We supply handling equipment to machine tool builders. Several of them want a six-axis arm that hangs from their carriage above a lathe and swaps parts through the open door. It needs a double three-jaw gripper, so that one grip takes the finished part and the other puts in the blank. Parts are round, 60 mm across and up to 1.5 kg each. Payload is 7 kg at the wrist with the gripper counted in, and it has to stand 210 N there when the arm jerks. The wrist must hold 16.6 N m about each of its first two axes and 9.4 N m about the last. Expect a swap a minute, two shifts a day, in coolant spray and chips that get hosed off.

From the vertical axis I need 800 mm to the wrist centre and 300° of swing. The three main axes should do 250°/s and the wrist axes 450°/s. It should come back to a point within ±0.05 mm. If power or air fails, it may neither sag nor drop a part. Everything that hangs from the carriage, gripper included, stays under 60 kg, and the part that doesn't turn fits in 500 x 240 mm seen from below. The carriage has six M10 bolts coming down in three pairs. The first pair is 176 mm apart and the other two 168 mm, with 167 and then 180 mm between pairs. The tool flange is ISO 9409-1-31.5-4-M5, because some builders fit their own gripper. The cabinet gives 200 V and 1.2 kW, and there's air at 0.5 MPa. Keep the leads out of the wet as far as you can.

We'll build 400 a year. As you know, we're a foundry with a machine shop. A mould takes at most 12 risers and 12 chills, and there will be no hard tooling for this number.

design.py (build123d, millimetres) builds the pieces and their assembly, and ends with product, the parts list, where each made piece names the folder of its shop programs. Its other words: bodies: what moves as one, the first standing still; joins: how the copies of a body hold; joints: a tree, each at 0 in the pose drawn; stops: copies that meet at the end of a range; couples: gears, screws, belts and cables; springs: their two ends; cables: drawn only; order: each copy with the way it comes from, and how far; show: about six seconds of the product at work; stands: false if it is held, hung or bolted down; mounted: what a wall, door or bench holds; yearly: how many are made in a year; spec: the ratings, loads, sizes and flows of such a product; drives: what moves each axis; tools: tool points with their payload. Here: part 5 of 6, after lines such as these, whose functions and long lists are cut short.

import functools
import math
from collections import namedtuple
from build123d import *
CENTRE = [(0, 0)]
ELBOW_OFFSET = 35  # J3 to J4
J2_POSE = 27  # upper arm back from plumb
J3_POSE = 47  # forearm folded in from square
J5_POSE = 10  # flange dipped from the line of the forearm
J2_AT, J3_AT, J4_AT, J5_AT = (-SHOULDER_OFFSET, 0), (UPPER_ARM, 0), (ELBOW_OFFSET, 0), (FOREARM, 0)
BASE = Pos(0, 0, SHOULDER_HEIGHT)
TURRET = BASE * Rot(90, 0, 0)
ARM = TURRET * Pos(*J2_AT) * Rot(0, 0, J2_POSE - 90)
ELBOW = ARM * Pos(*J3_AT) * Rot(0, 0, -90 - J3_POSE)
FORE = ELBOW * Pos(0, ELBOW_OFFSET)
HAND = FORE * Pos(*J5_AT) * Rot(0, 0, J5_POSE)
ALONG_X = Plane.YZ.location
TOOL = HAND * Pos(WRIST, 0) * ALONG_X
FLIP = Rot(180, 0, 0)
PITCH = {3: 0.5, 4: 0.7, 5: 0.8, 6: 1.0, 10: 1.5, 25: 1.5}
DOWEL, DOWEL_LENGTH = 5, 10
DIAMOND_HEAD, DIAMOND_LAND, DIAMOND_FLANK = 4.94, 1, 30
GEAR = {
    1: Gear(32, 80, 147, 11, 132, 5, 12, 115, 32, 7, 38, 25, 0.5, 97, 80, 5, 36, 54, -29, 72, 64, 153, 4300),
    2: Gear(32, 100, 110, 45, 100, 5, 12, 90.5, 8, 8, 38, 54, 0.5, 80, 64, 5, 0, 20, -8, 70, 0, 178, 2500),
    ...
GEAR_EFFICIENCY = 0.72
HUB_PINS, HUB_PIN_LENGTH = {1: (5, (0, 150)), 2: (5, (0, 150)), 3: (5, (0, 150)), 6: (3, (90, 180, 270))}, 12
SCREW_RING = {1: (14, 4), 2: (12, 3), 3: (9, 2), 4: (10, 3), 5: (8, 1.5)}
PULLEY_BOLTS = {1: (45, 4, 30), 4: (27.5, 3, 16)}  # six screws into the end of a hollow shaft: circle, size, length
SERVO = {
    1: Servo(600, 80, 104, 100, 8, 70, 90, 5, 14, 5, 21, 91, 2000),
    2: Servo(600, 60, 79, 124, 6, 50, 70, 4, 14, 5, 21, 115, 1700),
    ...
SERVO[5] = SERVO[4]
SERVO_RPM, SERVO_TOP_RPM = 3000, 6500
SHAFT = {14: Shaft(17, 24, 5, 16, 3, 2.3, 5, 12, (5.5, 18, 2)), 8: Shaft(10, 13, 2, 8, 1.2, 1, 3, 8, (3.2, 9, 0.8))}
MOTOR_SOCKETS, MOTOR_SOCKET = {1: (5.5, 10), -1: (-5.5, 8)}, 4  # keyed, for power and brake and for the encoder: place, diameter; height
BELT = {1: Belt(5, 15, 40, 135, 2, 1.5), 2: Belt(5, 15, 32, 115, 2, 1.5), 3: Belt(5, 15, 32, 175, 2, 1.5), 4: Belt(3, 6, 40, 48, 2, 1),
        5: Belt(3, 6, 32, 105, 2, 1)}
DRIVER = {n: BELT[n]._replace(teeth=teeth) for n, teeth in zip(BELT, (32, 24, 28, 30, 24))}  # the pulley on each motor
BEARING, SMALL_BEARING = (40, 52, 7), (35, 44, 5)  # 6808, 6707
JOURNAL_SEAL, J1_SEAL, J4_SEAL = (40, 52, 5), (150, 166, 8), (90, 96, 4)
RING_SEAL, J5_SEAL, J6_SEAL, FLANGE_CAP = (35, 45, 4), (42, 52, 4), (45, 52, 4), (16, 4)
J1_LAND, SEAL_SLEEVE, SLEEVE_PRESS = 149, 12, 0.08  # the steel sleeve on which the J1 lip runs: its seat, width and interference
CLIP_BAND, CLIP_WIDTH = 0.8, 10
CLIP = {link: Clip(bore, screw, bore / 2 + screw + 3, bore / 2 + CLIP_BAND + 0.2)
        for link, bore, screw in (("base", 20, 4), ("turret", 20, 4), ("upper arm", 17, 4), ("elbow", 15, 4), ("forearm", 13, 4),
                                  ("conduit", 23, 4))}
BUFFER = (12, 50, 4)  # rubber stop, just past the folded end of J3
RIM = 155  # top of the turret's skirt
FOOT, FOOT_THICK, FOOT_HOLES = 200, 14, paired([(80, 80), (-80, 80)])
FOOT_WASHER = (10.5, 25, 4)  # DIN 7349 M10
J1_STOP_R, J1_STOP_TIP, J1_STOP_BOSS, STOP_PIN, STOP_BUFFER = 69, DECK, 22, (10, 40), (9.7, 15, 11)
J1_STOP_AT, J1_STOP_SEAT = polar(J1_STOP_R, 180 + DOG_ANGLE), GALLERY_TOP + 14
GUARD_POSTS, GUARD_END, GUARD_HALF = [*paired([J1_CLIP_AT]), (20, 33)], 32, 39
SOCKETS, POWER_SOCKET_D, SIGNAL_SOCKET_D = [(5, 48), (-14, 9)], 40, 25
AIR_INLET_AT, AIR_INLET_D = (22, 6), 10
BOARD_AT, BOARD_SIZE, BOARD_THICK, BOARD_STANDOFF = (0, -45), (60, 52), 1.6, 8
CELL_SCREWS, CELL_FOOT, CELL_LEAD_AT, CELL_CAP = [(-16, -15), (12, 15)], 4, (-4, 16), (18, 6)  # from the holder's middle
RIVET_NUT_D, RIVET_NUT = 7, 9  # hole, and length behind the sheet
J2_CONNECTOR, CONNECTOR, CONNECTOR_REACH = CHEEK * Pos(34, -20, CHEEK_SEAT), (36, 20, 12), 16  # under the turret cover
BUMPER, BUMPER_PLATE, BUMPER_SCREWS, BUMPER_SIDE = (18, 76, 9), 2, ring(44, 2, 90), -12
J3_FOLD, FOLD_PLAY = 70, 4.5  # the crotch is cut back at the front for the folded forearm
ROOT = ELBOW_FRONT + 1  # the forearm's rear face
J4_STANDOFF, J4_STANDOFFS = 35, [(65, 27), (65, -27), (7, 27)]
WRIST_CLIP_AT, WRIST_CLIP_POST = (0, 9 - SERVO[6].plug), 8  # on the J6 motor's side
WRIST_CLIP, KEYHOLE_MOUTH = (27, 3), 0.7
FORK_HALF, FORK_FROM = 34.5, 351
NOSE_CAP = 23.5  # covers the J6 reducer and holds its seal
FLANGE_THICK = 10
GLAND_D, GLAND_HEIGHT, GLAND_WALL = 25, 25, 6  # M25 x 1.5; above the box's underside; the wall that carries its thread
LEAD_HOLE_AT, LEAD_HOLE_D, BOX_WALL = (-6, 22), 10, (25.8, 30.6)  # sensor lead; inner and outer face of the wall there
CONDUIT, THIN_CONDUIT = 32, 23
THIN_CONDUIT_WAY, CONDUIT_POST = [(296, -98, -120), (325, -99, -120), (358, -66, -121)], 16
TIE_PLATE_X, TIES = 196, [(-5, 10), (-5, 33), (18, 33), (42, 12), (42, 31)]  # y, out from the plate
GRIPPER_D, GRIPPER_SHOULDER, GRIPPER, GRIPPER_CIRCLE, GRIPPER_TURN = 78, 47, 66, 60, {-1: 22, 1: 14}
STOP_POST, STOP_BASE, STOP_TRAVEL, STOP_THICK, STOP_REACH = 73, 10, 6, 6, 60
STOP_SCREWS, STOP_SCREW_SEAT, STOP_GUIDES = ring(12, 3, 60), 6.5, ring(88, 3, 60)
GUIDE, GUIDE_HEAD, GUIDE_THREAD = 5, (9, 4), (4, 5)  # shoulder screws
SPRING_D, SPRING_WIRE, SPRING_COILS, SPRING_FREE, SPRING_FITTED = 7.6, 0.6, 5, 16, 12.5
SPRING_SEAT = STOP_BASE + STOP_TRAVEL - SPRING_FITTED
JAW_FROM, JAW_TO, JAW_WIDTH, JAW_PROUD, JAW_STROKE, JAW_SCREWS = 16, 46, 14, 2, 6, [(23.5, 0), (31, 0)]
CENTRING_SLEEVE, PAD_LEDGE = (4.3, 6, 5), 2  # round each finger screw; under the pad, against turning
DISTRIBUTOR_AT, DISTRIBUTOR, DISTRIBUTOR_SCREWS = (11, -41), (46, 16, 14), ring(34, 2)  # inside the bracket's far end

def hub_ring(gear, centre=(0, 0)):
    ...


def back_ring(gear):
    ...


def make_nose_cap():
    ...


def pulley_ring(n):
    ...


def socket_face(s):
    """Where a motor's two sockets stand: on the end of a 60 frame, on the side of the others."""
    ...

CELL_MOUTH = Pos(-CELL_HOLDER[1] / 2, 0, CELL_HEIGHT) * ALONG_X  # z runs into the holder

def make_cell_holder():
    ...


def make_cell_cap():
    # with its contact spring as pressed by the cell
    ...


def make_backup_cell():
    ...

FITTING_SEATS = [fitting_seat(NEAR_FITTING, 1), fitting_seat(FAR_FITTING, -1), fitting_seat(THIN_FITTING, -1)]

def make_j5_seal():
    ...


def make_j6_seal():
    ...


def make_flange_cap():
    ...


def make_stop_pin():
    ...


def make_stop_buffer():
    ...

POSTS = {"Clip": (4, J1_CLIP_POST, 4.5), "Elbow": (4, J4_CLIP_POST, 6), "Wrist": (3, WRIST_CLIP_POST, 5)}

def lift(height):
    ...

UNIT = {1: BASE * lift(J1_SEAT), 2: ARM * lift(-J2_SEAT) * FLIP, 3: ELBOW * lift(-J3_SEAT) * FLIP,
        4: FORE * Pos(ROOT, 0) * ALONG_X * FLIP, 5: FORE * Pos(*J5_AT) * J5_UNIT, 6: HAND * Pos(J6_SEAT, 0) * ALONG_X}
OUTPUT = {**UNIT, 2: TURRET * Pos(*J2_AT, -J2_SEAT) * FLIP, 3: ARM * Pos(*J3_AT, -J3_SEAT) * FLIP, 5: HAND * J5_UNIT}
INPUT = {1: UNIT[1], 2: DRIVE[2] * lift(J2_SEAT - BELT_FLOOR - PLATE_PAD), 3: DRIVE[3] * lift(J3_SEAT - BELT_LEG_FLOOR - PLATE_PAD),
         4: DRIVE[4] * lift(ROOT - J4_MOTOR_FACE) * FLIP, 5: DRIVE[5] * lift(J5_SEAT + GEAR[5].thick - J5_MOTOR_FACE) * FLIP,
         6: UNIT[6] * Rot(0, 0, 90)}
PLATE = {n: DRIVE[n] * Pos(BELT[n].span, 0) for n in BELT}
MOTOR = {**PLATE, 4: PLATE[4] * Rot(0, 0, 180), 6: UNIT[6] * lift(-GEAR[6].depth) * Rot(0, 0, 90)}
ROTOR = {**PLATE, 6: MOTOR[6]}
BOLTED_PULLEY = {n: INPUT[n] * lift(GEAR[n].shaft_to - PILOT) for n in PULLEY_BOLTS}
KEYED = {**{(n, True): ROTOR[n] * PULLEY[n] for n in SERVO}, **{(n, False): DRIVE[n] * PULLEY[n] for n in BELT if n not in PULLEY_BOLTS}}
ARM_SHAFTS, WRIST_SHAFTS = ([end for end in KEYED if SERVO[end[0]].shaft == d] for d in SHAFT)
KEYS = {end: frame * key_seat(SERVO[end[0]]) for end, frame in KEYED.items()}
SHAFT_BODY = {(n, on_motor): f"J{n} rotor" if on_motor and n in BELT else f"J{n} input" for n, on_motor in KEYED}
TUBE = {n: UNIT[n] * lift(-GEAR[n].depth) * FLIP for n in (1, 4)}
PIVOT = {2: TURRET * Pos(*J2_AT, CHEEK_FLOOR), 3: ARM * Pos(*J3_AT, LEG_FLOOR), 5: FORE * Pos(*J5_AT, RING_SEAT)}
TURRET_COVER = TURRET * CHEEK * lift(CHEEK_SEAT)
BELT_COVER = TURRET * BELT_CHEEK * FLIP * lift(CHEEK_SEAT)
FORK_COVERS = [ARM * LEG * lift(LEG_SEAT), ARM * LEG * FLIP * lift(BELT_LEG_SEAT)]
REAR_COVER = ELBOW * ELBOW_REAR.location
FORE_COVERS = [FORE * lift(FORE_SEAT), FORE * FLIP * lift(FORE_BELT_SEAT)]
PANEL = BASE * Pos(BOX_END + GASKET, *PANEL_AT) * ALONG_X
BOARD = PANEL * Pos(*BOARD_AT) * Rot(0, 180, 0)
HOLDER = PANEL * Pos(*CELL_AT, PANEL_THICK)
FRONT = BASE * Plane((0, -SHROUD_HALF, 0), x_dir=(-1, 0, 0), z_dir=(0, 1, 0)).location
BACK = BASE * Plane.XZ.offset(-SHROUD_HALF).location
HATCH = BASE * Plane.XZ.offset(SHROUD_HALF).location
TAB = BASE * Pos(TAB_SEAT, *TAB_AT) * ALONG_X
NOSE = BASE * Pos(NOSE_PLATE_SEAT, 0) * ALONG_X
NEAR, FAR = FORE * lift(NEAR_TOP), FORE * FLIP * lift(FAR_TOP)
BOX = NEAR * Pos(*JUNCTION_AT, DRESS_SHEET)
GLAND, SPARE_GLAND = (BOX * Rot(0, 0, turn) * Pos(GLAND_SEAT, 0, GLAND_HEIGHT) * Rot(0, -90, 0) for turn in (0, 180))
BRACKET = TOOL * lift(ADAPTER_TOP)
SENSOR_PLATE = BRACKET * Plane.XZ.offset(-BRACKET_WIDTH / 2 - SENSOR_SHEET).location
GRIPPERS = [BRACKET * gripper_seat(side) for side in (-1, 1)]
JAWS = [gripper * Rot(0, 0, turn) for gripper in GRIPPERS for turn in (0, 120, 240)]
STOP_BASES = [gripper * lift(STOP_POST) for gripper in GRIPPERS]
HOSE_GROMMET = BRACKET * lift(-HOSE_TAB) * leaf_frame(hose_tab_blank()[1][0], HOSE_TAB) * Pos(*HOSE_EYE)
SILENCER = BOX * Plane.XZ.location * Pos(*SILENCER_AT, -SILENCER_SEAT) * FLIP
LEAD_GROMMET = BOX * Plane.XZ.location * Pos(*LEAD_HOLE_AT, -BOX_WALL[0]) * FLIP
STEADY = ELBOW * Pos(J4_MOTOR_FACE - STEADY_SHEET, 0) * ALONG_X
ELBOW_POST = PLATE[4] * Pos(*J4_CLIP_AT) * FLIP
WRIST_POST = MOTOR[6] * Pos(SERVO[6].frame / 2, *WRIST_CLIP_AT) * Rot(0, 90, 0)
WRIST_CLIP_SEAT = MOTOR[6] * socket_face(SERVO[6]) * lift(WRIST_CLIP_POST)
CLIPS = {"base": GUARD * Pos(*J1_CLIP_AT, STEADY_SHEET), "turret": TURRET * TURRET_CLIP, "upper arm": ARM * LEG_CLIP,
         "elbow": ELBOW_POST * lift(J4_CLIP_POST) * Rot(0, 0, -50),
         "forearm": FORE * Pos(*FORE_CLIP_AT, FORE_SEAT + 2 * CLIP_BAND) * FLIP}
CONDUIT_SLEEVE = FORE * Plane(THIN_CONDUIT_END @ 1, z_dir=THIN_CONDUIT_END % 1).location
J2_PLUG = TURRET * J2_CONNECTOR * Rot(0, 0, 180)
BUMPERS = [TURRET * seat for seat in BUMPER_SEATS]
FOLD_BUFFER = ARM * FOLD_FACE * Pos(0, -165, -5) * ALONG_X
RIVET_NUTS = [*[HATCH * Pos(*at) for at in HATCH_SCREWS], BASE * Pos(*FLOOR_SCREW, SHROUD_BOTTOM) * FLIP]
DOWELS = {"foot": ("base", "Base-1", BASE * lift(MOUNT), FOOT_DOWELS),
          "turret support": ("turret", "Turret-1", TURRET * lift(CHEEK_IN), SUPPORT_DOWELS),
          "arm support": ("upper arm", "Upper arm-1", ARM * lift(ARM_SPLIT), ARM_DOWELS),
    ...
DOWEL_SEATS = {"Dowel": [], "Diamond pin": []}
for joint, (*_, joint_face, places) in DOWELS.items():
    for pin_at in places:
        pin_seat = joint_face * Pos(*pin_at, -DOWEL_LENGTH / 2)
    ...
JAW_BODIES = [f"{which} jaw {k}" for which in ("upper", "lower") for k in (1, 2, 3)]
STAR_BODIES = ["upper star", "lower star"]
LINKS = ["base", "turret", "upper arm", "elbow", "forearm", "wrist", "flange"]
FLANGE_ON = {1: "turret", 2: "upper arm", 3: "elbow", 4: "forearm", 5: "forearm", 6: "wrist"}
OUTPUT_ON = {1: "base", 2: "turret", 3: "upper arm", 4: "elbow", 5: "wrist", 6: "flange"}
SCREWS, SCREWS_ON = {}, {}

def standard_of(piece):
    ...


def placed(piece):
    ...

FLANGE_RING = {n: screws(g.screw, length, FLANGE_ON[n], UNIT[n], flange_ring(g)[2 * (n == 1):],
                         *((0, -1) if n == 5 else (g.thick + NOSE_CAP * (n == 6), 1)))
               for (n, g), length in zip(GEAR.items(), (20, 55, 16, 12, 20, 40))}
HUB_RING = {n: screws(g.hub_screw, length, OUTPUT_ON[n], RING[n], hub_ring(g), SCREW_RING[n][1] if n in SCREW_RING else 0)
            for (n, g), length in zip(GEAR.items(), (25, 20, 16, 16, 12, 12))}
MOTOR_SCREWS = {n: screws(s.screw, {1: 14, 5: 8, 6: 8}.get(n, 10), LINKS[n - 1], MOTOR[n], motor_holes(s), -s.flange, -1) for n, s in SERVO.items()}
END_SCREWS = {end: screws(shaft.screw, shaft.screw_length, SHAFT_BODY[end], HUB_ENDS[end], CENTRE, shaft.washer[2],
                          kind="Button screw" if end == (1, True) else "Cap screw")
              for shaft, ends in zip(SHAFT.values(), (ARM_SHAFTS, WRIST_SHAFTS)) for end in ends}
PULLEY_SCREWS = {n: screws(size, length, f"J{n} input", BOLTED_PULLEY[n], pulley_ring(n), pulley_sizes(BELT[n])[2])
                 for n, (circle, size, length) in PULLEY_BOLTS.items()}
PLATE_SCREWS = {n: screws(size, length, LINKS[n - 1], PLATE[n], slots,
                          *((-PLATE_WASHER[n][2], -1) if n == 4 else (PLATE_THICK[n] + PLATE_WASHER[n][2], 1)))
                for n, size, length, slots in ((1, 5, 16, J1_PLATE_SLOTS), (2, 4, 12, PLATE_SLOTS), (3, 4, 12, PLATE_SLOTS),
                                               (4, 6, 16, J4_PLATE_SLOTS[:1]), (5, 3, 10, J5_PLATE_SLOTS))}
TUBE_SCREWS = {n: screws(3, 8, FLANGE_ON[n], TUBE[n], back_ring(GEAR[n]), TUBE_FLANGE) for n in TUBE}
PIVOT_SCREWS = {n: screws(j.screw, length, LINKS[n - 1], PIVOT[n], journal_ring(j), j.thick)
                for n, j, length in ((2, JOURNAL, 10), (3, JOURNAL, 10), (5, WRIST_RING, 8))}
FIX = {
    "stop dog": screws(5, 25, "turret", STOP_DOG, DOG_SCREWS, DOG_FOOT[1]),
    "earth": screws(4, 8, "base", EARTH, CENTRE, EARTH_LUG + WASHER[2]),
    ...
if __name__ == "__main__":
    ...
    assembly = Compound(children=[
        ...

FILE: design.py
        FORE * Pos(*J5_AT, -FORK_HALF) * FLIP * make_j5_seal(),  # J5 seal-1
        UNIT[6] * lift(GEAR[6].thick) * make_nose_cap(),  # Nose cap-1
        UNIT[6] * lift(GEAR[6].thick + NOSE_CAP) * FLIP * make_j6_seal(),  # J6 seal-1
        TOOL * lift(-FLANGE_THICK) * make_flange_cap(),  # Flange cap-1
        BASE * Pos(*J1_STOP_AT, J1_STOP_TIP) * make_stop_pin(),  # Stop pin-1
        BASE * Pos(*J1_STOP_AT, J1_STOP_TIP + 1) * make_stop_buffer(),  # Stop buffer-1
        HOLDER * make_cell_holder(),  # Cell holder-1
        HOLDER * CELL_MOUTH * make_cell_cap(),  # Cell cap-1
        HOLDER * CELL_MOUTH * lift(CELL_CAP[1]) * make_backup_cell(),  # Backup cell-1
        *placed("Button screw M3x6"),  # Button screw M3x6
        *placed("Button screw M3x12"),  # Button screw M3x12
        *placed("Button screw M4x8"),  # Button screw M4x8
        *placed("Button screw M4x12"),  # Button screw M4x12
        *placed("Button screw M5x10"),  # Button screw M5x10
        *placed("Button screw M5x12"),  # Button screw M5x12
        *placed("Cap screw M3x8"),  # Cap screw M3x8
        *placed("Cap screw M3x10"),  # Cap screw M3x10
        *placed("Cap screw M3x12"),  # Cap screw M3x12
        *placed("Cap screw M3x16"),  # Cap screw M3x16
        *placed("Cap screw M3x20"),  # Cap screw M3x20
        *placed("Cap screw M3x25"),  # Cap screw M3x25
        *placed("Cap screw M3x30"),  # Cap screw M3x30
        *placed("Cap screw M3x40"),  # Cap screw M3x40
        *placed("Cap screw M4x8"),  # Cap screw M4x8
        *placed("Cap screw M4x10"),  # Cap screw M4x10
        *placed("Cap screw M4x12"),  # Cap screw M4x12
        *placed("Cap screw M4x14"),  # Cap screw M4x14
        *placed("Cap screw M4x16"),  # Cap screw M4x16
        *placed("Cap screw M4x20"),  # Cap screw M4x20
        *placed("Cap screw M4x30"),  # Cap screw M4x30
        *placed("Cap screw M5x8"),  # Cap screw M5x8
        *placed("Cap screw M5x10"),  # Cap screw M5x10
        *placed("Cap screw M5x12"),  # Cap screw M5x12
        *placed("Cap screw M5x14"),  # Cap screw M5x14
        *placed("Cap screw M5x16"),  # Cap screw M5x16
        *placed("Cap screw M5x20"),  # Cap screw M5x20
        *placed("Cap screw M5x25"),  # Cap screw M5x25
        *placed("Cap screw M5x45"),  # Cap screw M5x45
        *placed("Cap screw M5x55"),  # Cap screw M5x55
        *placed("Cap screw M6x10"),  # Cap screw M6x10
        *placed("Cap screw M6x12"),  # Cap screw M6x12
        *placed("Cap screw M6x16"),  # Cap screw M6x16
        *placed("Cap screw M6x20"),  # Cap screw M6x20
        *placed("Cap screw M10x35"),  # Cap screw M10x35
        *placed("Cover screw M3x8"),  # Cover screw M3x8
        *placed("Cover screw M4x14"),  # Cover screw M4x14
        *placed("Cover screw M5x30"),  # Cover screw M5x30
    ])

# ================================================================ pieces

WHITE, DARK = "#e9e4d6 paint", "#2b303b paint"
GRIPPER_UNIT = "three-jaw gripper 80, pneumatic cylinder with wedge hooks, 6 mm a jaw, 600 N at 0.5 MPa, with holding spring and jaw sensors"
CELL_UNIT = "sealed holder for one AA cell, IP67, with its gasket and a two-core lead with keyed plug"
BUMPER_UNIT = "polyurethane bumper {} x {} x {}, 95 Shore A, bonded to its steel plate".format(*BUMPER)


def made(material, finish, *names):
    return {name: {"folder": name.lower().replace(" ", "_"), "material": material, "finish": finish} for name in names}


def bought(name, material, finish, grams, threads=(), **more):
    return {"bought": name, "material": material, "finish": finish, "grams": round(grams, 1),
            **({"threads": list(threads)} if threads else {}), **more}


def thread(d, points, start, end, male=False, pitch=None):
    return [{"male": male, "d": d, "pitch": pitch or PITCH[d], "from": [x, y, start], "to": [x, y, end]} for x, y in points]


def end_thread(s, shoulder, way=1):
    end, shaft = shoulder + way * s.shaft_length, SHAFT[s.shaft]
    return thread(shaft.screw, CENTRE, end, end - way * shaft.screw_length)


def input_threads(n):
    g = GEAR[n]
    if n in PULLEY_BOLTS:
        return thread(PULLEY_BOLTS[n][1], pulley_ring(n), g.shaft_to, g.shaft_to - 3 * PULLEY_BOLTS[n][1])
    return end_thread(SERVO[n], *((g.shaft_to, 1) if g.shaft_to > g.out else (g.shaft_from, -1))) if n in BELT else []


def gear_pieces(n):
    g = GEAR[n]
    name = (f"strain wave reducer, {'hollow ' * (n in TUBE)}robot unit with cup set {g.size} and sealed crossed roller bearing, "
            f"{g.flange} x {g.depth + g.out}, {g.ratio} to 1, {g.rated} N m{', for a keyed motor shaft' * (n == 6)}")
    cup, shaft = (0.13, 0.28) if n in TUBE else (0.2, 0.21)  # shares of the unit's mass
    return {f"J{n} circular spline": bought(name, "alloy steel", "grey steel", 0.58 * g.grams,
                                            thread(3, back_ring(g), -g.depth, 5.5 - g.depth) * bool(g.back_circle)),
            f"J{n} crossed rollers": bought(name, "bearing steel", "ground steel", 0.01 * g.grams),
            f"J{n} flexspline": bought(name, "alloy steel", "bright steel", cup * g.grams,
                                       thread(g.hub_screw, hub_ring(g), g.out, g.out - 2 * g.hub_screw - 0.5)),
            f"J{n} wave generator": bought(name, "bearing steel", "blackened steel", shaft * g.grams, input_threads(n))}


MOTOR_NAME = {1: "J1 motor {}-1", 2: "J2 motor {}-1", 3: "J3 motor {}-1", 4: "Wrist motor {}-1", 5: "Wrist motor {}-2", 6: "J6 motor {}-1"}
CLIP_NAME = dict(zip(CLIP, ("Harness clip-1", "Harness clip-2", "Arm clip-1", "Elbow clip-1", "Forearm clip-1", "Conduit clip-1")))
# The pulley on each reducer and on each motor.
PULLEY_NAME = {1: ("J1 gear pulley-1", "J1 motor pulley-1"), 2: ("Arm pulley-1", "J2 motor pulley-1"), 3: ("Arm pulley-2", "J3 motor pulley-1"),
               4: ("J4 gear pulley-1", "J4 motor pulley-1"), 5: ("J5 pulley-1", "J5 motor pulley-1")}
KEY_NAME, WASHER_NAME = ({end: f"{size} {piece}-{k}" for size, ends in (("Arm", ARM_SHAFTS), ("Wrist", WRIST_SHAFTS)) for k, end in enumerate(ends, 1)}
                         for piece in ("key", "end washer"))


def servo_pieces(n):
    s, piece = SERVO[n], MOTOR_NAME[n][:-2]
    name = (f"AC servo motor {s.frame} frame, {'short built-in type, ' * (n < 6)}200 V {s.watts} W, {SERVO_TOP_RPM} rpm at most, keyed shaft, "
            "with thermal protector, 24 V spring brake and 20 bit absolute encoder")
    clip_thread = [{"male": False, "d": 3, "pitch": PITCH[3], "from": [s.frame / 2, *WRIST_CLIP_AT], "to": [s.frame / 2 - 6, *WRIST_CLIP_AT]}]
    return {piece.format("stator"): bought(name, "laminated steel and copper", "black paint", 0.52 * s.grams, clip_thread * (n == 6)),
            piece.format("brake"): bought(name, "steel", "grey steel", 0.24 * s.grams),
            piece.format("encoder"): bought(name, "PBT-GF30", "#c0281e plastic", 0.04 * s.grams),
            piece.format("rotor"): bought(name, "steel with neodymium magnets", "bright steel", 0.2 * s.grams, end_thread(s, s.shoulder))}


def bought_pulley(belt, fixing, grams):
    return bought(f"timing pulley HTD {belt.pitch}M, {belt.teeth} teeth, {belt.width} mm belt, {fixing}", "aluminium 6061", "aluminium", grams)


def belt_length(n):
    return 2 * BELT[n].span + (BELT[n].teeth + DRIVER[n].teeth) * BELT[n].pitch // 2


PIECES = {
    **made("aluminium A356", WHITE, "Base", "Turret", "Turret support", "Turret cover", "Belt cover", "Upper arm", "Arm support", "Fork cover",
           "Elbow housing", "Elbow cover", "Forearm", "Forearm cover", "Wrist body", "Junction box", "Gripper bracket"),
    **made("rubber NBR", "black rubber", "Base gasket", "Connector gasket", "Turret gasket", "Belt gasket", "Fork gasket", "Elbow gasket",
           "Forearm gasket", "Box gasket"),
    **made("mild steel S235", "zinc steel", "J1 motor plate", "Arm motor plate", "J5 motor plate"),
    **made("steel C45", "zinc steel", *[f"J{n} screw ring" for n in SCREW_RING]),
    **made("steel DC01", "zinc steel", "Harness guard", "Tube steady"),
    **made("aluminium 5052-H32", "aluminium", "J4 motor plate"),
    **made("mild steel S235", DARK, "Carrier plate"),
    **made("steel DC01", DARK, "Shroud front", "Shroud back", "Hatch"),
    **made("steel DC01", WHITE, "Index tab", "Hose tab", "Tie plate"),
    **made("aluminium 5052-H32", WHITE, "Base cover", "Connector plate", "Nose plate", "Near plate", "Far plate", "Box lid", "Sensor plate"),
    **made("aluminium 5052-H32", "#1b1c1f anodised", "Work stop", "Stop base"),
    **made("stainless steel 304", "stainless steel", "Stop spring"),
    **{name: {"folder": "finger_pad", "material": "steel C45", "finish": finish}
       for name, finish in (("Grey pad", "#77797c paint"), ("Blue pad", "#2650a8 paint"))},
    **made("steel C45", "blackened steel", "Journal", "Stop dog"),
    **made("steel C45", "nickel", "Wrist ring", "Tool flange"),
    **made("aluminium 6061-T6", WHITE, "Nose cap"),
    **made("acetal (POM)", "white plastic", "J1 cable tube", "J4 cable tube", "Wrist clip"),
    **made("aluminium 6061-T6", "#1b1c1f anodised", "Tool adapter", "Finger"),
    **made("FR4", "green", "Encoder board"),
    **{name: entry for n in GEAR for name, entry in (gear_pieces(n) | servo_pieces(n)).items()},
    **{f"J{n} motor pulley": bought_pulley(DRIVER[n], f"two flanges, bore {SERVO[n].shaft} with keyway", grams)
       for n, grams in zip(BELT, (94, 50, 70, 15, 9))},
    **{f"J{n} gear pulley": bought_pulley(BELT[n], f"one flange, bore {GEAR[n].bore}, to bolt on", grams) for n, grams in ((1, 105), (4, 18))},
    **{piece: bought_pulley(BELT[n], f"no flanges, bore {SERVO[n].shaft} with keyway", grams)
       for piece, n, grams in (("Arm pulley", 2, 82), ("J5 pulley", 5, 13))},
    **{f"{size} key": bought(f"parallel key DIN6885 A {shaft.key} x {shaft.key} x {shaft.key_length}, steel C45", "steel C45", "bright steel", grams)
       for size, shaft, grams in (("Arm", SHAFT[14], 2.9), ("Wrist", SHAFT[8], 0.2))},
    "Arm end washer": bought("extra large washer ISO7094 M5, 18 x 2", "steel", "zinc steel", 3.6),
    "Wrist end washer": bought("large washer ISO7093 M3, 9 x 0.8", "steel", "zinc steel", 0.3),
    **{f"J{n} belt": bought(f"timing belt round-tooth {b.pitch} mm, {b.width} wide, endless, {belt_length(n)} long", "rubber", "black rubber",
                            belt_length(n) * b.width * b.pitch / 1400, flexible=True) for n, b in BELT.items()},
    **{f"{piece} {race} ring": bought("thin section bearing {} x {} x {}, radial, sealed, C3 clearance".format(*size), "bearing steel",
                                      "ground steel", grams)
       for piece, size, grams in (("Support bearing", BEARING, 16), ("Wrist bearing", SMALL_BEARING, 7.5)) for race in ("outer", "inner")},
    **{piece: bought("rotary shaft seal {} x {} x {}, FKM".format(*size), "rubber FKM", "black rubber", grams)
       for piece, size, grams in (("Journal seal", JOURNAL_SEAL, 7), ("J1 seal", J1_SEAL, 50), ("J4 seal", J4_SEAL, 6),
                                  ("Wrist ring seal", RING_SEAL, 4), ("J5 seal", J5_SEAL, 5), ("J6 seal", J6_SEAL, 4))},
    "Flange cap": bought("sealing end cap {} x {}, FKM".format(*FLANGE_CAP), "rubber FKM", "black rubber", 1),
    "Stop pin": bought("hardened dowel pin {} m6 x {}, steel, ISO 8734".format(*STOP_PIN), "hardened steel, 60 HRC", "ground steel", 24.7),
    "Stop buffer": bought("polyurethane buffer sleeve {} x {} x {}, 95 Shore A".format(*STOP_BUFFER), "TPU", "#c8862a plastic", 1.3),
    "Cell holder": bought(CELL_UNIT, "PA6-GF30", "black plastic", 28,
                          [{"male": False, "d": CELL_CAP[0], "pitch": 1, "from": list(CELL_MOUTH.position),
                            "to": list((CELL_MOUTH * lift(CELL_CAP[1])).position)}]),
    "Cell cap": bought("screw cap M18 x 1 of the cell holder, with seal and contact spring", "PA6-GF30", "black plastic", 6,
                       thread(CELL_CAP[0], CENTRE, 0, CELL_CAP[1] - 1, True, 1)),
    "Backup cell": bought("lithium thionyl chloride primary cell ER14505, size AA, 3.6 V", "steel", "#5b3f8f plastic", 18),
    **{piece: {"bought": f"{standard_of(piece)} {piece.split()[-1]}", "finish": "#e4e0d4 paint" if piece.startswith("Cover") else "blackened steel"}
       for piece in SCREWS},
    "Dowel": {"bought": f"ISO2338 {DOWEL}x{DOWEL_LENGTH}"},
    "Diamond pin": bought(f"diamond locating pin {DOWEL} m6 x {DOWEL_LENGTH}, head {DIAMOND_HEAD} over lands of {DIAMOND_LAND}, hardened and ground",
                          "hardened steel", "ground steel", 1.2),
    "Hatch nut": bought("blind rivet nut M5, knurled, small sunk head", "steel", "zinc steel", 1.6, thread(5, CENTRE, 3, RIVET_NUT), set=True),
    "Washer": {"bought": "ISO7089 M4"},
    "J1 plate washer": {"bought": "ISO7089 M5"},
    "J4 plate washer": {"bought": "ISO7089 M6"},
    "J5 plate washer": {"bought": "ISO7089 M3"},
    "Foot washer": bought("heavy washer DIN 7349 M10, {} x {} x {}, hardened".format(*FOOT_WASHER), "steel", "zinc steel", 12.7),
    **{piece: bought(f"slotted spring pin ISO 8752 {HUB_PINS[n][0]} x {HUB_PIN_LENGTH}", "spring steel", "blackened steel", grams)
       for piece, n, grams in (("Output pin", 1, 1.1), ("Flange pin", 6, 0.4))},
    "Bumper": bought(BUMPER_UNIT, "polyurethane rubber", "#e0dac6 plastic", 10),
    "Bumper plate": bought(BUMPER_UNIT, "steel", "zinc steel", 21),
    "Conduit standoff": {"bought": f"STANDOFF M4x{CONDUIT_POST}"},
    "Seal sleeve": bought(f"shaft seal wear sleeve {J1_LAND} x {J1_SEAL[0]} x {SEAL_SLEEVE}, hardened and ground", "stainless steel",
                          "ground steel", 24),
    "Earth lug": bought("crimp ring terminal M4, 1.5 mm2, protective earth", "tinned copper", "tin", 1),
    "Earth washer": bought("serrated lock washer M4", "spring steel", "zinc steel", 0.3),
    "Silencer": bought("exhaust silencer M5 with check valve", "brass", "brass", 2, thread(5, CENTRE, 0, BOX_WALL[0] - BOX_WALL[1], True)),
    "Blind grommet": bought("closed rubber grommet for a 14 hole, 6 wall", "rubber NBR", "black rubber", 2),
    "Lead grommet": bought("rubber grommet for a 10 hole, 5 wall", "rubber NBR", "black rubber", 0.6),
    "Sensor nut": {"bought": "ISO4032 M3"},
    **{piece[:-2]: bought(f"cable clamp, nylon P-clip {CLIP[link].bore}", "PA6", "black plastic", CLIP[link].bore / 16)
       for link, piece in CLIP_NAME.items()},
    "End sleeve": bought("end sleeve for corrugated conduit 23", "TPE", "black rubber", 3),
    "J2 connector": bought("in-line connector, keyed and latched, 6 power contacts 400 V 16 A and 6 signal contacts", "PA6", "black plastic", 16),
    "Sensor distributor": bought("passive sensor distributor, 3 x M8 to one M8 of 8 poles, IP67, 24 V 2 A", "PA6", "black plastic", 28,
                                 thread(3, DISTRIBUTOR_SCREWS, 0, 6)),
    "Rubber stop": bought("self-adhesive rubber buffer {} x {} x {}, NBR 90 Shore A".format(*BUFFER), "rubber NBR", "black rubber", 3),
    "Guide screw": bought(f"shoulder screw {GUIDE} x {STOP_BASE + STOP_TRAVEL}, M4, class 12.9", "alloy steel", "blackened steel", 4.5,
                          thread(GUIDE_THREAD[0], CENTRE, STOP_BASE + STOP_TRAVEL, STOP_BASE + STOP_TRAVEL + GUIDE_THREAD[1], True)),

    "Centring sleeve": bought("centring sleeve {} x {} x {}, hardened".format(*CENTRING_SLEEVE), "stainless steel", "ground steel", 0.5),
    "Box grommet": bought("rubber membrane grommet for a 14 hole, 11 wall, two cables", "rubber NBR", "black rubber", 1.5),
    "Tab grommet": bought("rubber grommet for a 16 hole, 2 wall", "rubber NBR", "black rubber", 0.8),
    **{f"{use} standoff": bought(f"hexagon standoff M{size} x {length}, male and female, steel", "steel", "zinc steel", size ** 2 * length / 50,
                                 thread(size, CENTRE, 0, -stud, True) + thread(size, CENTRE, length, length - 2 * size))
       for use, (size, length, stud) in POSTS.items()},
    "Motor standoff": bought(f"hexagon standoff M6 x {J4_STANDOFF}, male and female, aluminium", "aluminium 6061", "aluminium", 8,
                             thread(6, CENTRE, 0, -8, True) + thread(6, CENTRE, J4_STANDOFF, J4_STANDOFF - 12)),
    "Board standoff": bought("hexagon standoff M3 x 8, male and female, brass", "brass", "brass", 2,
                             thread(3, CENTRE, 0, -3, True) + thread(3, CENTRE, BOARD_STANDOFF, BOARD_STANDOFF - 6)),
    "Power socket": bought("circular panel connector M40 x 1, keyed, 30 contacts and leading earth, 400 V 16 A, IP67 with its seal",
                           "brass", "nickel", 140, thread(POWER_SOCKET_D, CENTRE, 0, -10, True, 1)),
    "Signal socket": bought("circular panel connector M25 x 1, keyed, 26 contacts, 60 V 3 A, IP67 with its seal", "brass", "nickel", 60,
                            thread(SIGNAL_SOCKET_D, CENTRE, 0, -10, True, 1)),
    "Power socket nut": bought("panel nut M40 x 1", "brass", "nickel", 14, thread(POWER_SOCKET_D, CENTRE, 0, 3, pitch=1)),
    "Signal socket nut": bought("panel nut M25 x 1", "brass", "nickel", 6, thread(SIGNAL_SOCKET_D, CENTRE, 0, 3, pitch=1)),
    "Air inlet": bought("bulkhead push-in fitting M10 x 1, 4 mm tube, with its seal", "brass", "nickel", 12,
                        thread(AIR_INLET_D, CENTRE, 0, -9, True, 1)),
    "Air inlet nut": bought("panel nut M10 x 1", "brass", "nickel", 2, thread(AIR_INLET_D, CENTRE, 0, 3, pitch=1)),
    "Gland": bought("cable gland M25 x 1.5, four-hole insert", "PA6", "#c9cbc8 plastic", 22, thread(GLAND_D, CENTRE, 0, -6, True)),
    "Spare gland": bought("cable gland M25 x 1.5 with sealing plug", "PA6", "#c9cbc8 plastic", 22, thread(GLAND_D, CENTRE, 0, -6, True)),
    "Valve block": bought("manifold with two double solenoid valves 5/2, 10 wide, 24 V 0.4 W", "aluminium", "grey plastic", 115),
    "Cable tie": bought("cable tie 2.8 x 100", "PA6", "black plastic", 0.3, flexible=True),
    "Conduit": bought("corrugated conduit 32 with its two fittings", "PA6", "black plastic", 42, flexible=True),
    "Elbow fitting": bought("corrugated conduit 32 with its two fittings", "PA6", "black plastic", 50, thread(CONDUIT - 7, CENTRE, 0, -9, True)),
    "Straight fitting": bought("corrugated conduit 32 with its two fittings", "PA6", "black plastic", 32, thread(CONDUIT - 7, CENTRE, 0, -9, True)),
    "Fitting nut": bought("lock nut M25 x 1.5", "PA6", "black plastic", 3, thread(CONDUIT - 7, CENTRE, 0, 5)),
    "Thin conduit": bought("corrugated conduit 23 with its fitting", "PA6", "black plastic", 16, flexible=True),
    "Thin fitting": bought("corrugated conduit 23 with its fitting", "PA6", "black plastic", 18, thread(THIN_CONDUIT - 7, CENTRE, 0, -9, True, 1.5)),
    "Thin fitting nut": bought(f"lock nut M{THIN_CONDUIT - 7} x 1.5", "PA6", "black plastic", 2, thread(THIN_CONDUIT - 7, CENTRE, 0, 5, pitch=1.5)),
    "Gripper body": bought(GRIPPER_UNIT, "aluminium", "aluminium", 560, thread(3, STOP_SCREWS, STOP_POST, STOP_POST - 10)),
    "Gripper jaw": bought(GRIPPER_UNIT, "hardened steel", "blackened steel", 50,
                          thread(4, JAW_SCREWS, GRIPPER + JAW_PROUD - CENTRING_SLEEVE[2] / 2, GRIPPER + JAW_PROUD - 10)),
    "Laser sensor": bought("laser distance sensor 24 V 1 W", "zinc", "black plastic", 70),
}

# ================================================================ bodies and joints


def copies(piece, count, first=1):
    return [f"{piece}-{k}" for k in range(first, first + count)]


def ones(*pieces):
    return [f"{piece}-1" for piece in pieces]


def motor_case(n):
    return [MOTOR_NAME[n].format(part) for part in ("stator", "brake", "encoder")]


def dowels_of(joint):
    return [f"{piece}-{k}" for piece, seats in DOWEL_SEATS.items() for k, (name, _) in enumerate(seats, 1) if name == joint]


PAD_NAMES = copies("Grey pad", 3) + copies("Blue pad", 3)
PIN_NAMES = {**{n: copies("Output pin", 2, 2 * n - 1) for n in (1, 2, 3)}, 6: copies("Flange pin", 3)}
PLATE_WASHER_NAMES = {1: copies("J1 plate washer", 4), 2: copies("Washer", 4), 3: copies("Washer", 4, 5), 4: ones("J4 plate washer"),
                      5: copies("J5 plate washer", 4)}
BODIES = {
    "base": ones("Base", "J1 seal", "J1 motor plate", "Base cover", "Connector plate", "Encoder board", "Air inlet", "Air inlet nut",
                 "Carrier plate", "Shroud front", "Shroud back", "Hatch", "Index tab", "Harness guard", "Connector gasket")
    + copies("Clip standoff", len(GUARD_POSTS)) + copies("Foot washer", len(FOOT_HOLES))
    + ones("Base gasket", "Power socket", "Power socket nut", "Signal socket", "Signal socket nut", "Earth lug", "Earth washer")
    + copies("Board standoff", 4) + copies("Hatch nut", 5) + ones("Stop pin", "Stop buffer", "Cell holder", "Cell cap", "Backup cell"),
    "turret": ones("Turret", "Turret support", "Turret cover", "Turret gasket", "Belt cover", "Belt gasket", "Nose plate", "Stop dog", "Seal sleeve",
                   "J1 cable tube", "Arm motor plate", "Journal", "Support bearing inner ring", "J2 connector")
    + copies("Bumper", 2) + copies("Bumper plate", 2),
    "upper arm": ones("Upper arm", "Arm support", "Support bearing outer ring", "Journal seal", "Rubber stop")
    + ["Arm motor plate-2", "Journal-2", "Support bearing inner ring-2"]
    + copies("Fork cover", 2) + copies("Fork gasket", 2),
    "elbow": ones("Elbow housing", "Elbow cover", "Elbow gasket", "J4 seal", "J4 motor plate") + ["Support bearing outer ring-2", "Journal seal-2"]
    + copies("Motor standoff", 3) + ones("Elbow standoff", "Tube steady"),
    "forearm": ones("Forearm", "J4 cable tube", "J5 motor plate", "Wrist ring", "Wrist bearing inner ring", "Near plate", "Far plate", "Tie plate",
                    "Junction box", "Box gasket", "Box lid", "Gland", "Valve block", "Box grommet", "Lead grommet", "J5 seal",
                    "Conduit", "Elbow fitting", "Straight fitting", "Thin conduit", "Thin fitting", "Thin fitting nut", "Silencer", "Blind grommet")
    + copies("Forearm cover", 2) + copies("Forearm gasket", 2) + copies("Fitting nut", 2) + copies("Cable tie", len(TIES))
    + ones("Conduit clip", "Conduit standoff", "End sleeve", "Spare gland"),
    "wrist": ones("Wrist body", "Wrist bearing outer ring", "Wrist ring seal", "Nose cap", "J6 seal", "Wrist standoff", "Wrist clip"),
    "flange": ones("Tool flange", "Flange cap", "Tool adapter", "Gripper bracket", "Sensor plate", "Laser sensor", "Hose tab", "Tab grommet")
    + copies("Sensor nut", 2) + copies("Gripper body", 2) + copies("Stop base", 2) + copies("Stop spring", 6) + ones("Sensor distributor"),
    **{body: [f"Work stop-{k + 1}", *copies("Guide screw", 3, 3 * k + 1)] for k, body in enumerate(STAR_BODIES)},
    **{body: [f"Gripper jaw-{k}", f"Finger-{k}", PAD_NAMES[k - 1], *copies("Centring sleeve", 2, 2 * k - 1)] for k, body in enumerate(JAW_BODIES, 1)},
    **{f"J{n} input": [f"J{n} wave generator-1", PULLEY_NAME[n][0]] for n in BELT},
    **{f"J{n} rotor": [MOTOR_NAME[n].format("rotor"), PULLEY_NAME[n][1]] for n in BELT},
    "J6 input": ones("J6 wave generator", "J6 motor rotor"),
}
for n in GEAR:
    BODIES[FLANGE_ON[n]] += ones(f"J{n} circular spline", f"J{n} crossed rollers")
    BODIES[OUTPUT_ON[n]] += ones(f"J{n} flexspline") + ones(f"J{n} screw ring") * (n in SCREW_RING) + PIN_NAMES.get(n, [])
    BODIES[LINKS[n - 1]] += motor_case(n) + ones(f"J{n} belt") * (n in BELT) + PLATE_WASHER_NAMES.get(n, [])
for link in CLIPS:
    BODIES[link] += [CLIP_NAME[link]]
for end, body in SHAFT_BODY.items():
    BODIES[body] += [KEY_NAME[end], WASHER_NAME[end]]
for joint, (body, *_) in DOWELS.items():
    BODIES[body] += dowels_of(joint)
for body, names in SCREWS_ON.items():
    BODIES[body] += names


def point(frame, *at):
    return list((frame * Pos(*at or (0, 0, 0))).position)


def way(frame, *toward):
    return list((Vector(*point(frame, *toward or (0, 0, 1))) - frame.position).normalized())


def hinge(name, on, moves, frame, **more):
    return {"name": name, "type": "hinge", "on": on, "moves": moves, "at": point(frame), "axis": way(frame), **more}


AXIS = {1: BASE * lift(RIM), 2: ARM, 3: ELBOW, 4: FORE * Pos(ROOT, 0) * ALONG_X, 5: HAND, 6: TOOL}
# From the pose as drawn. The controller keeps the tool off the carriage and off the dress pack, and near the ends of J3 it keeps a turned
# forearm off the fork. The dress pack's loop has the length for J5 and J6; the folding arm presses the soft arch of the conduit aside.
RANGE = {1: (-170, 170), 2: (-135 - J2_POSE, 80 - J2_POSE), 3: (J3_POSE - J3_FOLD, 213 + J3_POSE), 4: (-190, 190),
         5: (-120 - J5_POSE, 120 - J5_POSE), 6: (-360, 360)}
# The reducers' inputs then turn at 4050, 4710, 4860, 4680, 4580 and 6000 rpm; on grease size 32 bears 4800, 25 5600, 20 6500 and 17 7300.
SPEED = {1: 300, 2: 280, 3: 360, 4: 550, 5: 550, 6: 720}
PEAK = {1: 333, 2: 433, 3: 178, 4: 50, 5: 44, 6: 34}
JOINTS = [
    *[hinge(f"J{n}", LINKS[n - 1], LINKS[n], AXIS[n], range=RANGE[n]) for n in GEAR],
    *[hinge(f"J{n} input", LINKS[n - 1], f"J{n} input", INPUT[n], axis=way(AXIS[n])) for n in GEAR],
    *[hinge(f"J{n} rotor", LINKS[n - 1], f"J{n} rotor", ROTOR[n], axis=way(AXIS[n])) for n in BELT],
    *[{"name": body, "type": "slide", "on": "flange", "moves": body, "at": point(frame, JAW_TO - 15, 0, GRIPPER - 6), "axis": way(frame, 1, 0, 0),
       "range": [-JAW_STROKE, 0]} for body, frame in zip(JAW_BODIES, JAWS)],
    *[{"name": body, "type": "slide", "on": "flange", "moves": body, "at": point(frame, 0, 0, STOP_BASE), "axis": way(frame),
       "range": [-STOP_TRAVEL, 0]} for body, frame in zip(STAR_BODIES, STOP_BASES)],
]
STOPS = [{"joint": body, "at": at, "between": [piece, f"Stop base-{k + 1}"]}
         for k, body in enumerate(STAR_BODIES) for at, piece in ((0, f"Guide screw-{3 * k + 1}"), (-STOP_TRAVEL, f"Work stop-{k + 1}"))]
SPRINGS = [{"copy": f"Stop spring-{3 * k + j}", "from": ["flange", point(frame, *at, SPRING_SEAT)],
            "to": [STAR_BODIES[k], point(frame, *at, SPRING_SEAT + SPRING_FITTED)]}
           for k, frame in enumerate(STOP_BASES) for j, at in enumerate(STOP_GUIDES, 1)]
# With the flexspline held the circular spline turns with the input at ratio + 1; with the circular spline held the flexspline turns against it.
GEARING = {n: g.ratio + 1 if n < 5 else -g.ratio for n, g in GEAR.items()}
REDUCTION = {n: abs(ratio) * (BELT[n].teeth / DRIVER[n].teeth if n in BELT else 1) for n, ratio in GEARING.items()}
COUPLES = [
    *[{"follows": f"J{n} input", "drive": f"J{n}", "ratio": GEARING[n], "unit": True,
       "between": ones(f"J{n} wave generator", f"J{n} circular spline" if n < 5 else f"J{n} flexspline")} for n in GEAR],
    *[{"follows": f"J{n} rotor", "drive": f"J{n} input", "between": PULLEY_NAME[n][::-1], "belt": f"J{n} belt-1"}
      for n in BELT],
]
DRIVES = [
    *[{"joint": f"J{n}", "by": [motor_case(n)[0], MOTOR_NAME[n].format("rotor")], "peak": PEAK[n], "speed": SPEED[n], "brake": True,
       "rated": round(min(g.rated, SERVO[n].watts / (SERVO_RPM * math.pi / 30) * REDUCTION[n] * GEAR_EFFICIENCY), 1)} for n, g in GEAR.items()],
    *[{"joint": body, "by": [f"Gripper body-{(k + 2) // 3}", f"Gripper jaw-{k}"], "rated": 200, "peak": 240, "speed": 60, "brake": False}
      for k, body in enumerate(JAW_BODIES, 1)],
]
JOINS = [
    *[[dowel, piece, "press"] for joint, (body, piece, *_) in DOWELS.items() for dowel in dowels_of(joint)],
    *[[f"{piece}-{k}", seat, "press"] for k, seat in ((1, "Arm support-1"), (2, "Elbow housing-1"))
      for piece in ("Support bearing outer ring", "Journal seal")],
    ["Wrist bearing outer ring-1", "Wrist body-1", "press"], ["Wrist ring seal-1", "Wrist body-1", "press"],
    ["J5 seal-1", "Forearm-1", "press"], ["J6 seal-1", "Nose cap-1", "press"], ["Flange cap-1", "Tool flange-1", "press"],
    ["Stop pin-1", "Base-1", "press"], ["Stop buffer-1", "Stop pin-1", "press"], ["End sleeve-1", "Thin conduit-1", "press"],
    ["Rubber stop-1", "Upper arm-1", "glue"], ["Conduit standoff-1", "Far plate-1", "press"],
    *[[f"Bumper-{k}", f"Bumper plate-{k}", "glue"] for k in (1, 2)],
    *[[pin, f"J{n} flexspline-1", "press"] for n in PIN_NAMES for pin in PIN_NAMES[n]],
    ["J1 seal-1", "Base-1", "press"], ["J4 seal-1", "Elbow housing-1", "press"],
    ["Seal sleeve-1", "Turret-1", "press"], *[[nut, "Shroud front-1", "crimp"] for nut in copies("Hatch nut", 5)],
    *[[tie, "Tie plate-1", "tie"] for tie in copies("Cable tie", len(TIES))],
]

# ================================================================ order of assembly


def put(names, frame, travel):
    """A step along the frame's z axis; a negative travel comes from below."""
    return {"put": [names] if isinstance(names, str) else names, "from": way(frame, 0, 0, travel), "travel": abs(travel)}


def group(name, steps, frame, travel):
    return [{"group": name, "steps": steps}, put(f"@{name}", frame, travel)]


def drive_in(names, further=4):
    """Screws go in along their own axis, those of one size and direction together."""
    steps = {}
    for name in names:
        piece, number = name.split("-")
        step = put([], SCREWS[piece][int(number) - 1], int(piece.split("x")[-1]) + further)
        steps.setdefault((piece, *[round(v, 2) for v in step["from"]]), step)["put"].append(name)
    return list(steps.values())


def unit_of(n):
    return ones(*[f"J{n} {part}" for part in ("circular spline", "crossed rollers", "flexspline", "wave generator")])


def motor_of(n):
    return motor_case(n) + [MOTOR_NAME[n].format("rotor")]


def fit_key(end):
    out, along = way(KEYS[end]), way(KEYED[end])
    return {"put": [KEY_NAME[end]], "path": [[SHAFT[SERVO[end[0]].shaft].key * v for v in out], [25 * v for v in along]]}


def close_hub(end):
    return [put(WASHER_NAME[end], KEYED[end], 20), *drive_in(END_SCREWS[end])]


def fit_pulley(n, on_motor):
    if (n, on_motor) not in KEYED:
        return [put(PULLEY_NAME[n][0], BOLTED_PULLEY[n], 140), *drive_in(PULLEY_SCREWS[n])]
    return [fit_key((n, on_motor)), put(PULLEY_NAME[n][on_motor], KEYED[n, on_motor], 40), *close_hub((n, on_motor))]


def fit_reducer(n):
    if n in TUBE:
        first = group(f"J{n} reducer", [{"put": unit_of(n)}, put(f"J{n} cable tube-1", TUBE[n], 140), *drive_in(TUBE_SCREWS[n])], UNIT[n], 50)
    elif n == 6:
        # The end screw is driven through the middle of the reducer's output.
        bench = [{"put": motor_of(n)}, fit_key((n, True)), put(unit_of(n), UNIT[n], 30), *drive_in(MOTOR_SCREWS[n]), *close_hub((n, True))]
        first = [*group("J6 drive", bench, UNIT[n], 120), *group("nose cap", [{"put": ["Nose cap-1"]}, put("J6 seal-1", TOOL, 10)], TOOL, 30)]
    else:
        first = [put(unit_of(n), UNIT[n], -50 if n == 5 else 70)]
    return first + drive_in(FLANGE_RING[n])


def fit_output(n, travel=50, further=4):
    pins = [put(PIN_NAMES[n], OUTPUT[n], travel)] if n in PIN_NAMES else []
    return pins + [put(f"J{n} screw ring-1", OUTPUT[n], travel)] * (n in SCREW_RING) + drive_in(HUB_RING[n], further)


def fit_motor(n, plate):
    """The belt goes in on the motor's pulley, and the plate's screws come last."""
    bench = [{"put": motor_of(n)}, put(plate, PLATE[n], 40), *drive_in(MOTOR_SCREWS[n]), *fit_pulley(n, True),
             {"put": [f"J{n} belt-1"], "in_place": "wound"}]
    washers = put(PLATE_WASHER_NAMES[n], PLATE[n], -30 if n == 4 else 30)
    return [*fit_pulley(n, False), *group(f"J{n} motor", bench, PLATE[n], -140 if n == 4 else 180), washers, *drive_in(PLATE_SCREWS[n])]


def fit_bearing(k, frame):
    return [put([f"Support bearing {race} ring-{k}" for race in ("outer", "inner")], frame, 30), put(f"Journal seal-{k}", frame, 20)]


def fit_clip(link):
    return [put(CLIP_NAME[link], CLIPS[link], -30 if link == "forearm" else 40), *drive_in(FIX["clips"][link])]


def fit_bumper(k):
    return [put([f"Bumper plate-{k + 1}", f"Bumper-{k + 1}"], BUMPERS[k], 15), *drive_in(FIX["bumpers"][k])]


def fit_finger(k):
    return [put(copies("Centring sleeve", 2, 2 * k + 1), JAWS[k], 10), put(f"Finger-{k + 1}", JAWS[k], 30), *drive_in(FIX["fingers"][k]),
            put(PAD_NAMES[k], JAWS[k], 30), *drive_in(FIX["pads"][k])]


def fit_gripper(k):
    return [put([f"Gripper body-{k + 1}", *copies("Gripper jaw", 3, 3 * k + 1)], GRIPPERS[k], 30), *drive_in(FIX["grippers"][k])]


def fit_star(k):
    frame = GRIPPERS[k]
    bench = [{"put": [f"Stop base-{k + 1}"]}, put(copies("Stop spring", 3, 3 * k + 1), frame, 20), put(f"Work stop-{k + 1}", frame, 20),
             put(copies("Guide screw", 3, 3 * k + 1), frame, -25)]
    return [*group(STAR_BODIES[k], bench, frame, 50), *drive_in(FIX["work stops"][k], 20)]


def fit_cover(cover, gasket, frame, names):
    return [put(gasket, frame, 50), put(cover, frame, 50), *drive_in(names)]


FOREARM_STEPS = [
    {"put": ["Forearm-1"]}, put("J5 seal-1", FORE, -45), *fit_reducer(4),
    put("Wrist body-1", AXIS[4], 130), *fit_reducer(5), *fit_output(5, 80, 80), *fit_reducer(6),
    put(ones("Wrist bearing outer ring", "Wrist bearing inner ring"), HAND, 30), put("Wrist ring seal-1", HAND, 30),
    put("Wrist ring-1", PIVOT[5], 30), *drive_in(PIVOT_SCREWS[5]),
    put("Tool flange-1", TOOL, 20),
    *fit_output(6, 20), put("Flange cap-1", TOOL, 15), *fit_motor(5, "J5 motor plate-1"),
]
ELBOW_STEPS = [
    {"put": ["Elbow housing-1"]}, put("J4 seal-1", AXIS[4], 20), *group("forearm", FOREARM_STEPS, AXIS[4], 80), *fit_output(4, 140),
    put(copies("Motor standoff", 3), AXIS[4], -140), *fit_motor(4, "J4 motor plate-1"), put("Tube steady-1", STEADY, -100), *drive_in(FIX["steady"]),
    *fit_reducer(3), *fit_bearing(2, ELBOW),
]
PANEL_STEPS = [
    {"put": ["Connector plate-1"]},
    *[step for piece in ("Power socket", "Signal socket", "Air inlet") for step in (put(f"{piece}-1", PANEL, 20), put(f"{piece} nut-1", PANEL, -20))],
    put(copies("Board standoff", 4), BOARD, 15), put("Encoder board-1", BOARD, 20), *drive_in(FIX["board"]),
    put("Cell holder-1", PANEL, 30), *drive_in(FIX["cell holder"]),
]
DRESS_STEPS = [
    put("Near plate-1", NEAR, 20), *drive_in(FIX["ear"]),
    *group("junction box", [{"put": ["Junction box-1"]}, put("Gland-1", GLAND, 15), put("Spare gland-1", SPARE_GLAND, 15),
                            put("Lead grommet-1", LEAD_GROMMET, 12), put("Valve block-1", BOX, 50), *drive_in(FIX["valves"]),
                            put("Silencer-1", SILENCER, 15)], BOX, 70),
    *drive_in(FIX["box"]), put("Box grommet-1", BOX, 60), put("Tie plate-1", NEAR, 60), *drive_in(FIX["near plate"]),
    *fit_cover("Box lid-1", "Box gasket-1", BOX, FIX["lid"]),
    *group("far plate", [{"put": ["Far plate-1"]}, put("Conduit standoff-1", FAR, -20)], FAR, 20), *drive_in(FIX["far plate"]),
    put("Blind grommet-1", FAR, 15),
    {"put": ones("Conduit", "Elbow fitting", "Straight fitting"),
     "path": [[step * v for v in way(FORE, along, -1, 0)] for step, along in ((10, 0), (90, 1.5))]},
    *[put(nut, FORE * FITTING_SEATS[0], -12) for nut in copies("Fitting nut", 2)],
    put(ones("Thin conduit", "Thin fitting"), FORE * FITTING_SEATS[2], 11), put("Thin fitting nut-1", FORE * FITTING_SEATS[2], -12),
    put("Conduit clip-1", CONDUIT_SLEEVE, 30), *drive_in(FIX["conduit clip"]),
    put("End sleeve-1", CONDUIT_SLEEVE, 15),
    {"put": copies("Cable tie", len(TIES)), "in_place": "tied"},
]
TOOL_STEPS = [
    # The adapter takes its dowels on the bench, so that the press doesn't bear on the J6 output bearing.
    *group("tool adapter", [{"put": ["Tool adapter-1"]}, put(dowels_of("adapter"), TOOL, -12), put(dowels_of("bracket"), TOOL, 12)], TOOL, 20),
    *drive_in(FIX["adapter"]),
    *group("bracket", [{"put": ["Gripper bracket-1"]}, *[put(dowels_of(f"gripper {k}"), frame, 12) for k, frame in enumerate(GRIPPERS)],
                       put("Hose tab-1", BRACKET, -10), *drive_in(FIX["hose tab"]),
                       put("Tab grommet-1", HOSE_GROMMET, -10), put("Sensor distributor-1", BRACKET * Plane.XZ.location, 30),
                       *drive_in(FIX["distributor"])], TOOL, 30), *drive_in(FIX["bracket"]),
    *fit_gripper(0), *fit_gripper(1), *[step for k in range(len(JAWS)) for step in fit_finger(k)], *fit_star(0), *fit_star(1),
    *group("sensor", [{"put": ["Sensor plate-1"]}, put("Laser sensor-1", SENSOR_PLATE, -20), *drive_in(FIX["sensor"]),
                      put(copies("Sensor nut", 2), SENSOR_PLATE, 10)], SENSOR_PLATE, -20),
    *drive_in(FIX["sensor plate"]),
]
# The arm is built standing on its base and then turned over; the order is given as it hangs
ORDER = [
    {"put": ["Base-1"]}, put("Stop pin-1", BASE, 110), put("Stop buffer-1", BASE, -100), put("J1 seal-1", BASE, -20),
    *group("turret", [{"put": ["Turret-1"]}, put(dowels_of("turret support"), TURRET, 25), *fit_bumper(0), *fit_bumper(1),
                      put("Seal sleeve-1", BASE, 70), *fit_reducer(1), put(dowels_of("stop dog"), BASE, 20),
                      put("Stop dog-1", BASE, 30), *drive_in(FIX["stop dog"]), put("Nose plate-1", NOSE, 20), *drive_in(FIX["nose plate"])],
           BASE, -170),
    *fit_output(1, 120), put("Earth lug-1", BASE, 110), put("Earth washer-1", BASE, 110), *drive_in(FIX["earth"]),
    *fit_motor(1, "J1 motor plate-1"),
    *group("upper arm", [{"put": ["Upper arm-1"]}, put("Rubber stop-1", FOLD_BUFFER, 10), put(dowels_of("arm support"), ARM, 12), *fit_reducer(2)],
           ARM, 200),
    *fit_output(2), *fit_motor(2, "Arm motor plate-1"),
    *group("elbow", ELBOW_STEPS, ARM, 200), *fit_output(3), *fit_motor(3, "Arm motor plate-2"),
    *group("arm support", [{"put": ["Arm support-1"]}, *fit_bearing(1, ARM)], ARM, 80), *drive_in(FIX["arm support"]),
    put("Journal-2", PIVOT[3], 45), *drive_in(PIVOT_SCREWS[3]),
    put("Turret support-1", TURRET, 40), *drive_in(FIX["turret support"]),
    put("Journal-1", PIVOT[2], 40), *drive_in(PIVOT_SCREWS[2]),
    put(copies("Clip standoff", len(GUARD_POSTS)), BASE, 80), put("Harness guard-1", BASE, 40), *drive_in(FIX["guard"]),
    # The harness is threaded here, with the joints at mid-travel; its crimped contacts are then clicked into their housings.
    put("Elbow standoff-1", ELBOW_POST, 100), put("Wrist standoff-1", WRIST_POST, 40), put("Wrist clip-1", WRIST_POST, 30), *drive_in(FIX["wrist clip"]),
    *[step for link in CLIPS for step in fit_clip(link)], put("J2 connector-1", J2_PLUG, 30), *drive_in(FIX["J2 connector"]),
    put("Connector gasket-1", PANEL, 20), *group("connector plate", PANEL_STEPS, PANEL, 30), *drive_in(FIX["connector plate"]),
    *fit_cover("Base cover-1", "Base gasket-1", BASE, FIX["base cover"]),
    *fit_cover("Turret cover-1", "Turret gasket-1", TURRET_COVER, FIX["turret cover"]),
    *fit_cover("Belt cover-1", "Belt gasket-1", BELT_COVER, FIX["belt cover"]),
    *[step for k in (0, 1) for step in fit_cover(f"Fork cover-{k + 1}", f"Fork gasket-{k + 1}", FORK_COVERS[k], FIX["fork covers"][k])],
    *fit_cover("Elbow cover-1", "Elbow gasket-1", REAR_COVER, FIX["elbow cover"]),
    *[step for k in (0, 1) for step in fit_cover(f"Forearm cover-{k + 1}", f"Forearm gasket-{k + 1}", FORE_COVERS[k], FIX["forearm covers"][k])],
    put(dowels_of("foot"), BASE, 12), put("Carrier plate-1", BASE, 30),
    *[step for k, bolt in enumerate(FIX["foot"], 1) for step in (put(f"Foot washer-{k}", BASE, -20), *drive_in([bolt]))],
    put("Index tab-1", TAB, 20), *drive_in(FIX["index tab"]),
    *group("shroud front", [{"put": ["Shroud front-1"]}, put(copies("Hatch nut", 4), HATCH, 15), put("Hatch nut-5", RIVET_NUTS[-1], 15),
                            *drive_in(FIX["shroud floor"])], FRONT, -120), *drive_in(FIX["shroud front"]),
    put("Backup cell-1", HATCH, 140), put("Cell cap-1", HATCH, 100), put("Hatch-1", HATCH, 20), *drive_in(FIX["hatch"]),
    put("Shroud back-1", BACK, -120), *drive_in(FIX["shroud back"]), *DRESS_STEPS, *TOOL_STEPS,
]

# ================================================================ harness


def run(body, frame, *stations):
    """Points of a cable on one body: (place, direction) in that frame."""
    return [(body, Vector(*point(frame, *at)), Vector(*way(frame, *toward))) for at, toward in stations]


def strand(spine, place, middles=None):
    """One cable of a bundle, which keeps its place beside the others."""
    points, across = [], Vector(0, 1, 0)
    for body, at, toward in spine:
        if points:
            turn = points[-1][2].cross(toward)
            across = across.rotate(Axis((0, 0, 0), turn), points[-1][2].get_angle(toward)) if turn.length > 1e-6 else across
        across = (across - toward * across.dot(toward)).normalized()
        offset = Vector(place) - Vector((middles or {}).get(body, (0, 0)))
        points.append((body, at + across * offset.X + toward.cross(across) * offset.Y, toward))
    return points


def cable(d, finish, points):
    return {"d": d, "finish": finish, "through": [[body, list(at), list(toward)] for body, at, toward in points]}


def clipped(link, toward):
    size = CLIP[link]
    return run(link, CLIPS[link], *[((end * toward[0] * CLIP_WIDTH / 2, size.reach, size.height), toward) for end in (-1, 1)])


X, Y, Z = (1, 0, 0), (0, 1, 0), (0, 0, 1)
BACK_X, BACK_Y, BACK_Z = (-1, 0, 0), (0, -1, 0), (0, 0, -1)
POWER, ENCODER = MOTOR_SOCKETS
# The bundle's middle, from the base to the clip on each link. It crosses every joint on the joint's axis, and twists there between two clips.
TRUNK = {2: run("base", BASE, ((161, 0, 328.5), BACK_X)) + clipped("base", BACK_X)
         + run("base", BASE, ((24, 0, 330), BACK_X), ((4, 0, 322), (-1, 0, -1)), ((-4, 0, 302), BACK_Z))
         + run("turret", TURRET, ((0, 190, 0), BACK_Y), ((0, 147, 26), (0, -0.7, 1)), ((-4, 124, 65), (-0.2, -0.7, 1)),
               ((-17, 92, 92), (-0.4, -1, 0.4))) + clipped("turret", BACK_X)}
TRUNK[3] = (TRUNK[2] + run("turret", TURRET, ((-43, 21, 99), (-0.3, -1, -0.2)), ((*J2_AT, 72), BACK_Z))
            + run("upper arm", ARM, ((0, 0, 56), BACK_Z), ((34, 0, 22), X), ((140, 8, 24), X), ((215, 15, 37), (1, 0.1, 0.4)),
                  ((256, 16, 62), (1, -0.1, 0.7)), ((288, 10, 81), (1, -0.2, 0.4))) + clipped("upper arm", BACK_X))
TRUNK[4] = (TRUNK[3] + run("upper arm", ARM, ((410, 2, 90), (1, 0, -0.2)), ((*J3_AT, 60), BACK_Z))
            + run("elbow", ELBOW, ((1, 7, 35), (0.2, 1, -1)), ((3, 38, 28), (-0.2, 1, 0.3)), ((-16, 62, 40), (-1, 0.3, 0.2)),
                  ((-40, 60, 32), (-1, -0.6, -1))) + clipped("elbow", X))
TRUNK[5] = TRUNK[6] = (TRUNK[4] + run("elbow", ELBOW, ((-32, 34, -1), (1, -0.2, -0.3)), ((-8, ELBOW_OFFSET, 0), X))
                       + run("forearm", FORE, ((20, 0, 0), X), ((120, 0, 0), X), ((182, 11, 19), (1, 0.3, 0.5))) + clipped("forearm", X))
# Places in the bundle: each motor's power and brake lead, its encoder lead, and the tool's air and signals.
LEAD_AT = {POWER: {2: (-5, -4.6), 3: (-4.2, 1.9), 4: (3, 6.8), 5: (0.1, -1.9), 6: (6.7, 3.4)},
           ENCODER: {2: (-4.5, 6.9), 3: (1.6, -5.8), 4: (-1.2, 5.9), 5: (7.7, -0.7), 6: (3.8, 0.3)}}
AIR_AT, SIGNAL_AT = (0.9, 2.8), (4.9, -3.5)
MIDDLE = {"upper arm": (1.1, 1), "elbow": (3, 1.6), "forearm": (3.5, 0.7)}  # of what is left of the bundle on each link

def at_socket(n, lead):
    return run(LINKS[n - 1], MOTOR[n] * socket_face(SERVO[n]), ((0, MOTOR_SOCKETS[lead][0], MOTOR_SOCKET), BACK_Z))


def at_j2_connector(lead, end):
    return run("turret", J2_PLUG, ((end * CONNECTOR[0] / 2, CONNECTOR_REACH + 5 * lead, CONNECTOR[2] / 2), BACK_X))


def in_wrist_clip(lead):
    return run("wrist", WRIST_CLIP_SEAT, ((0, MOTOR_SOCKETS[lead][0], WRIST_CLIP[1]), BACK_Z))
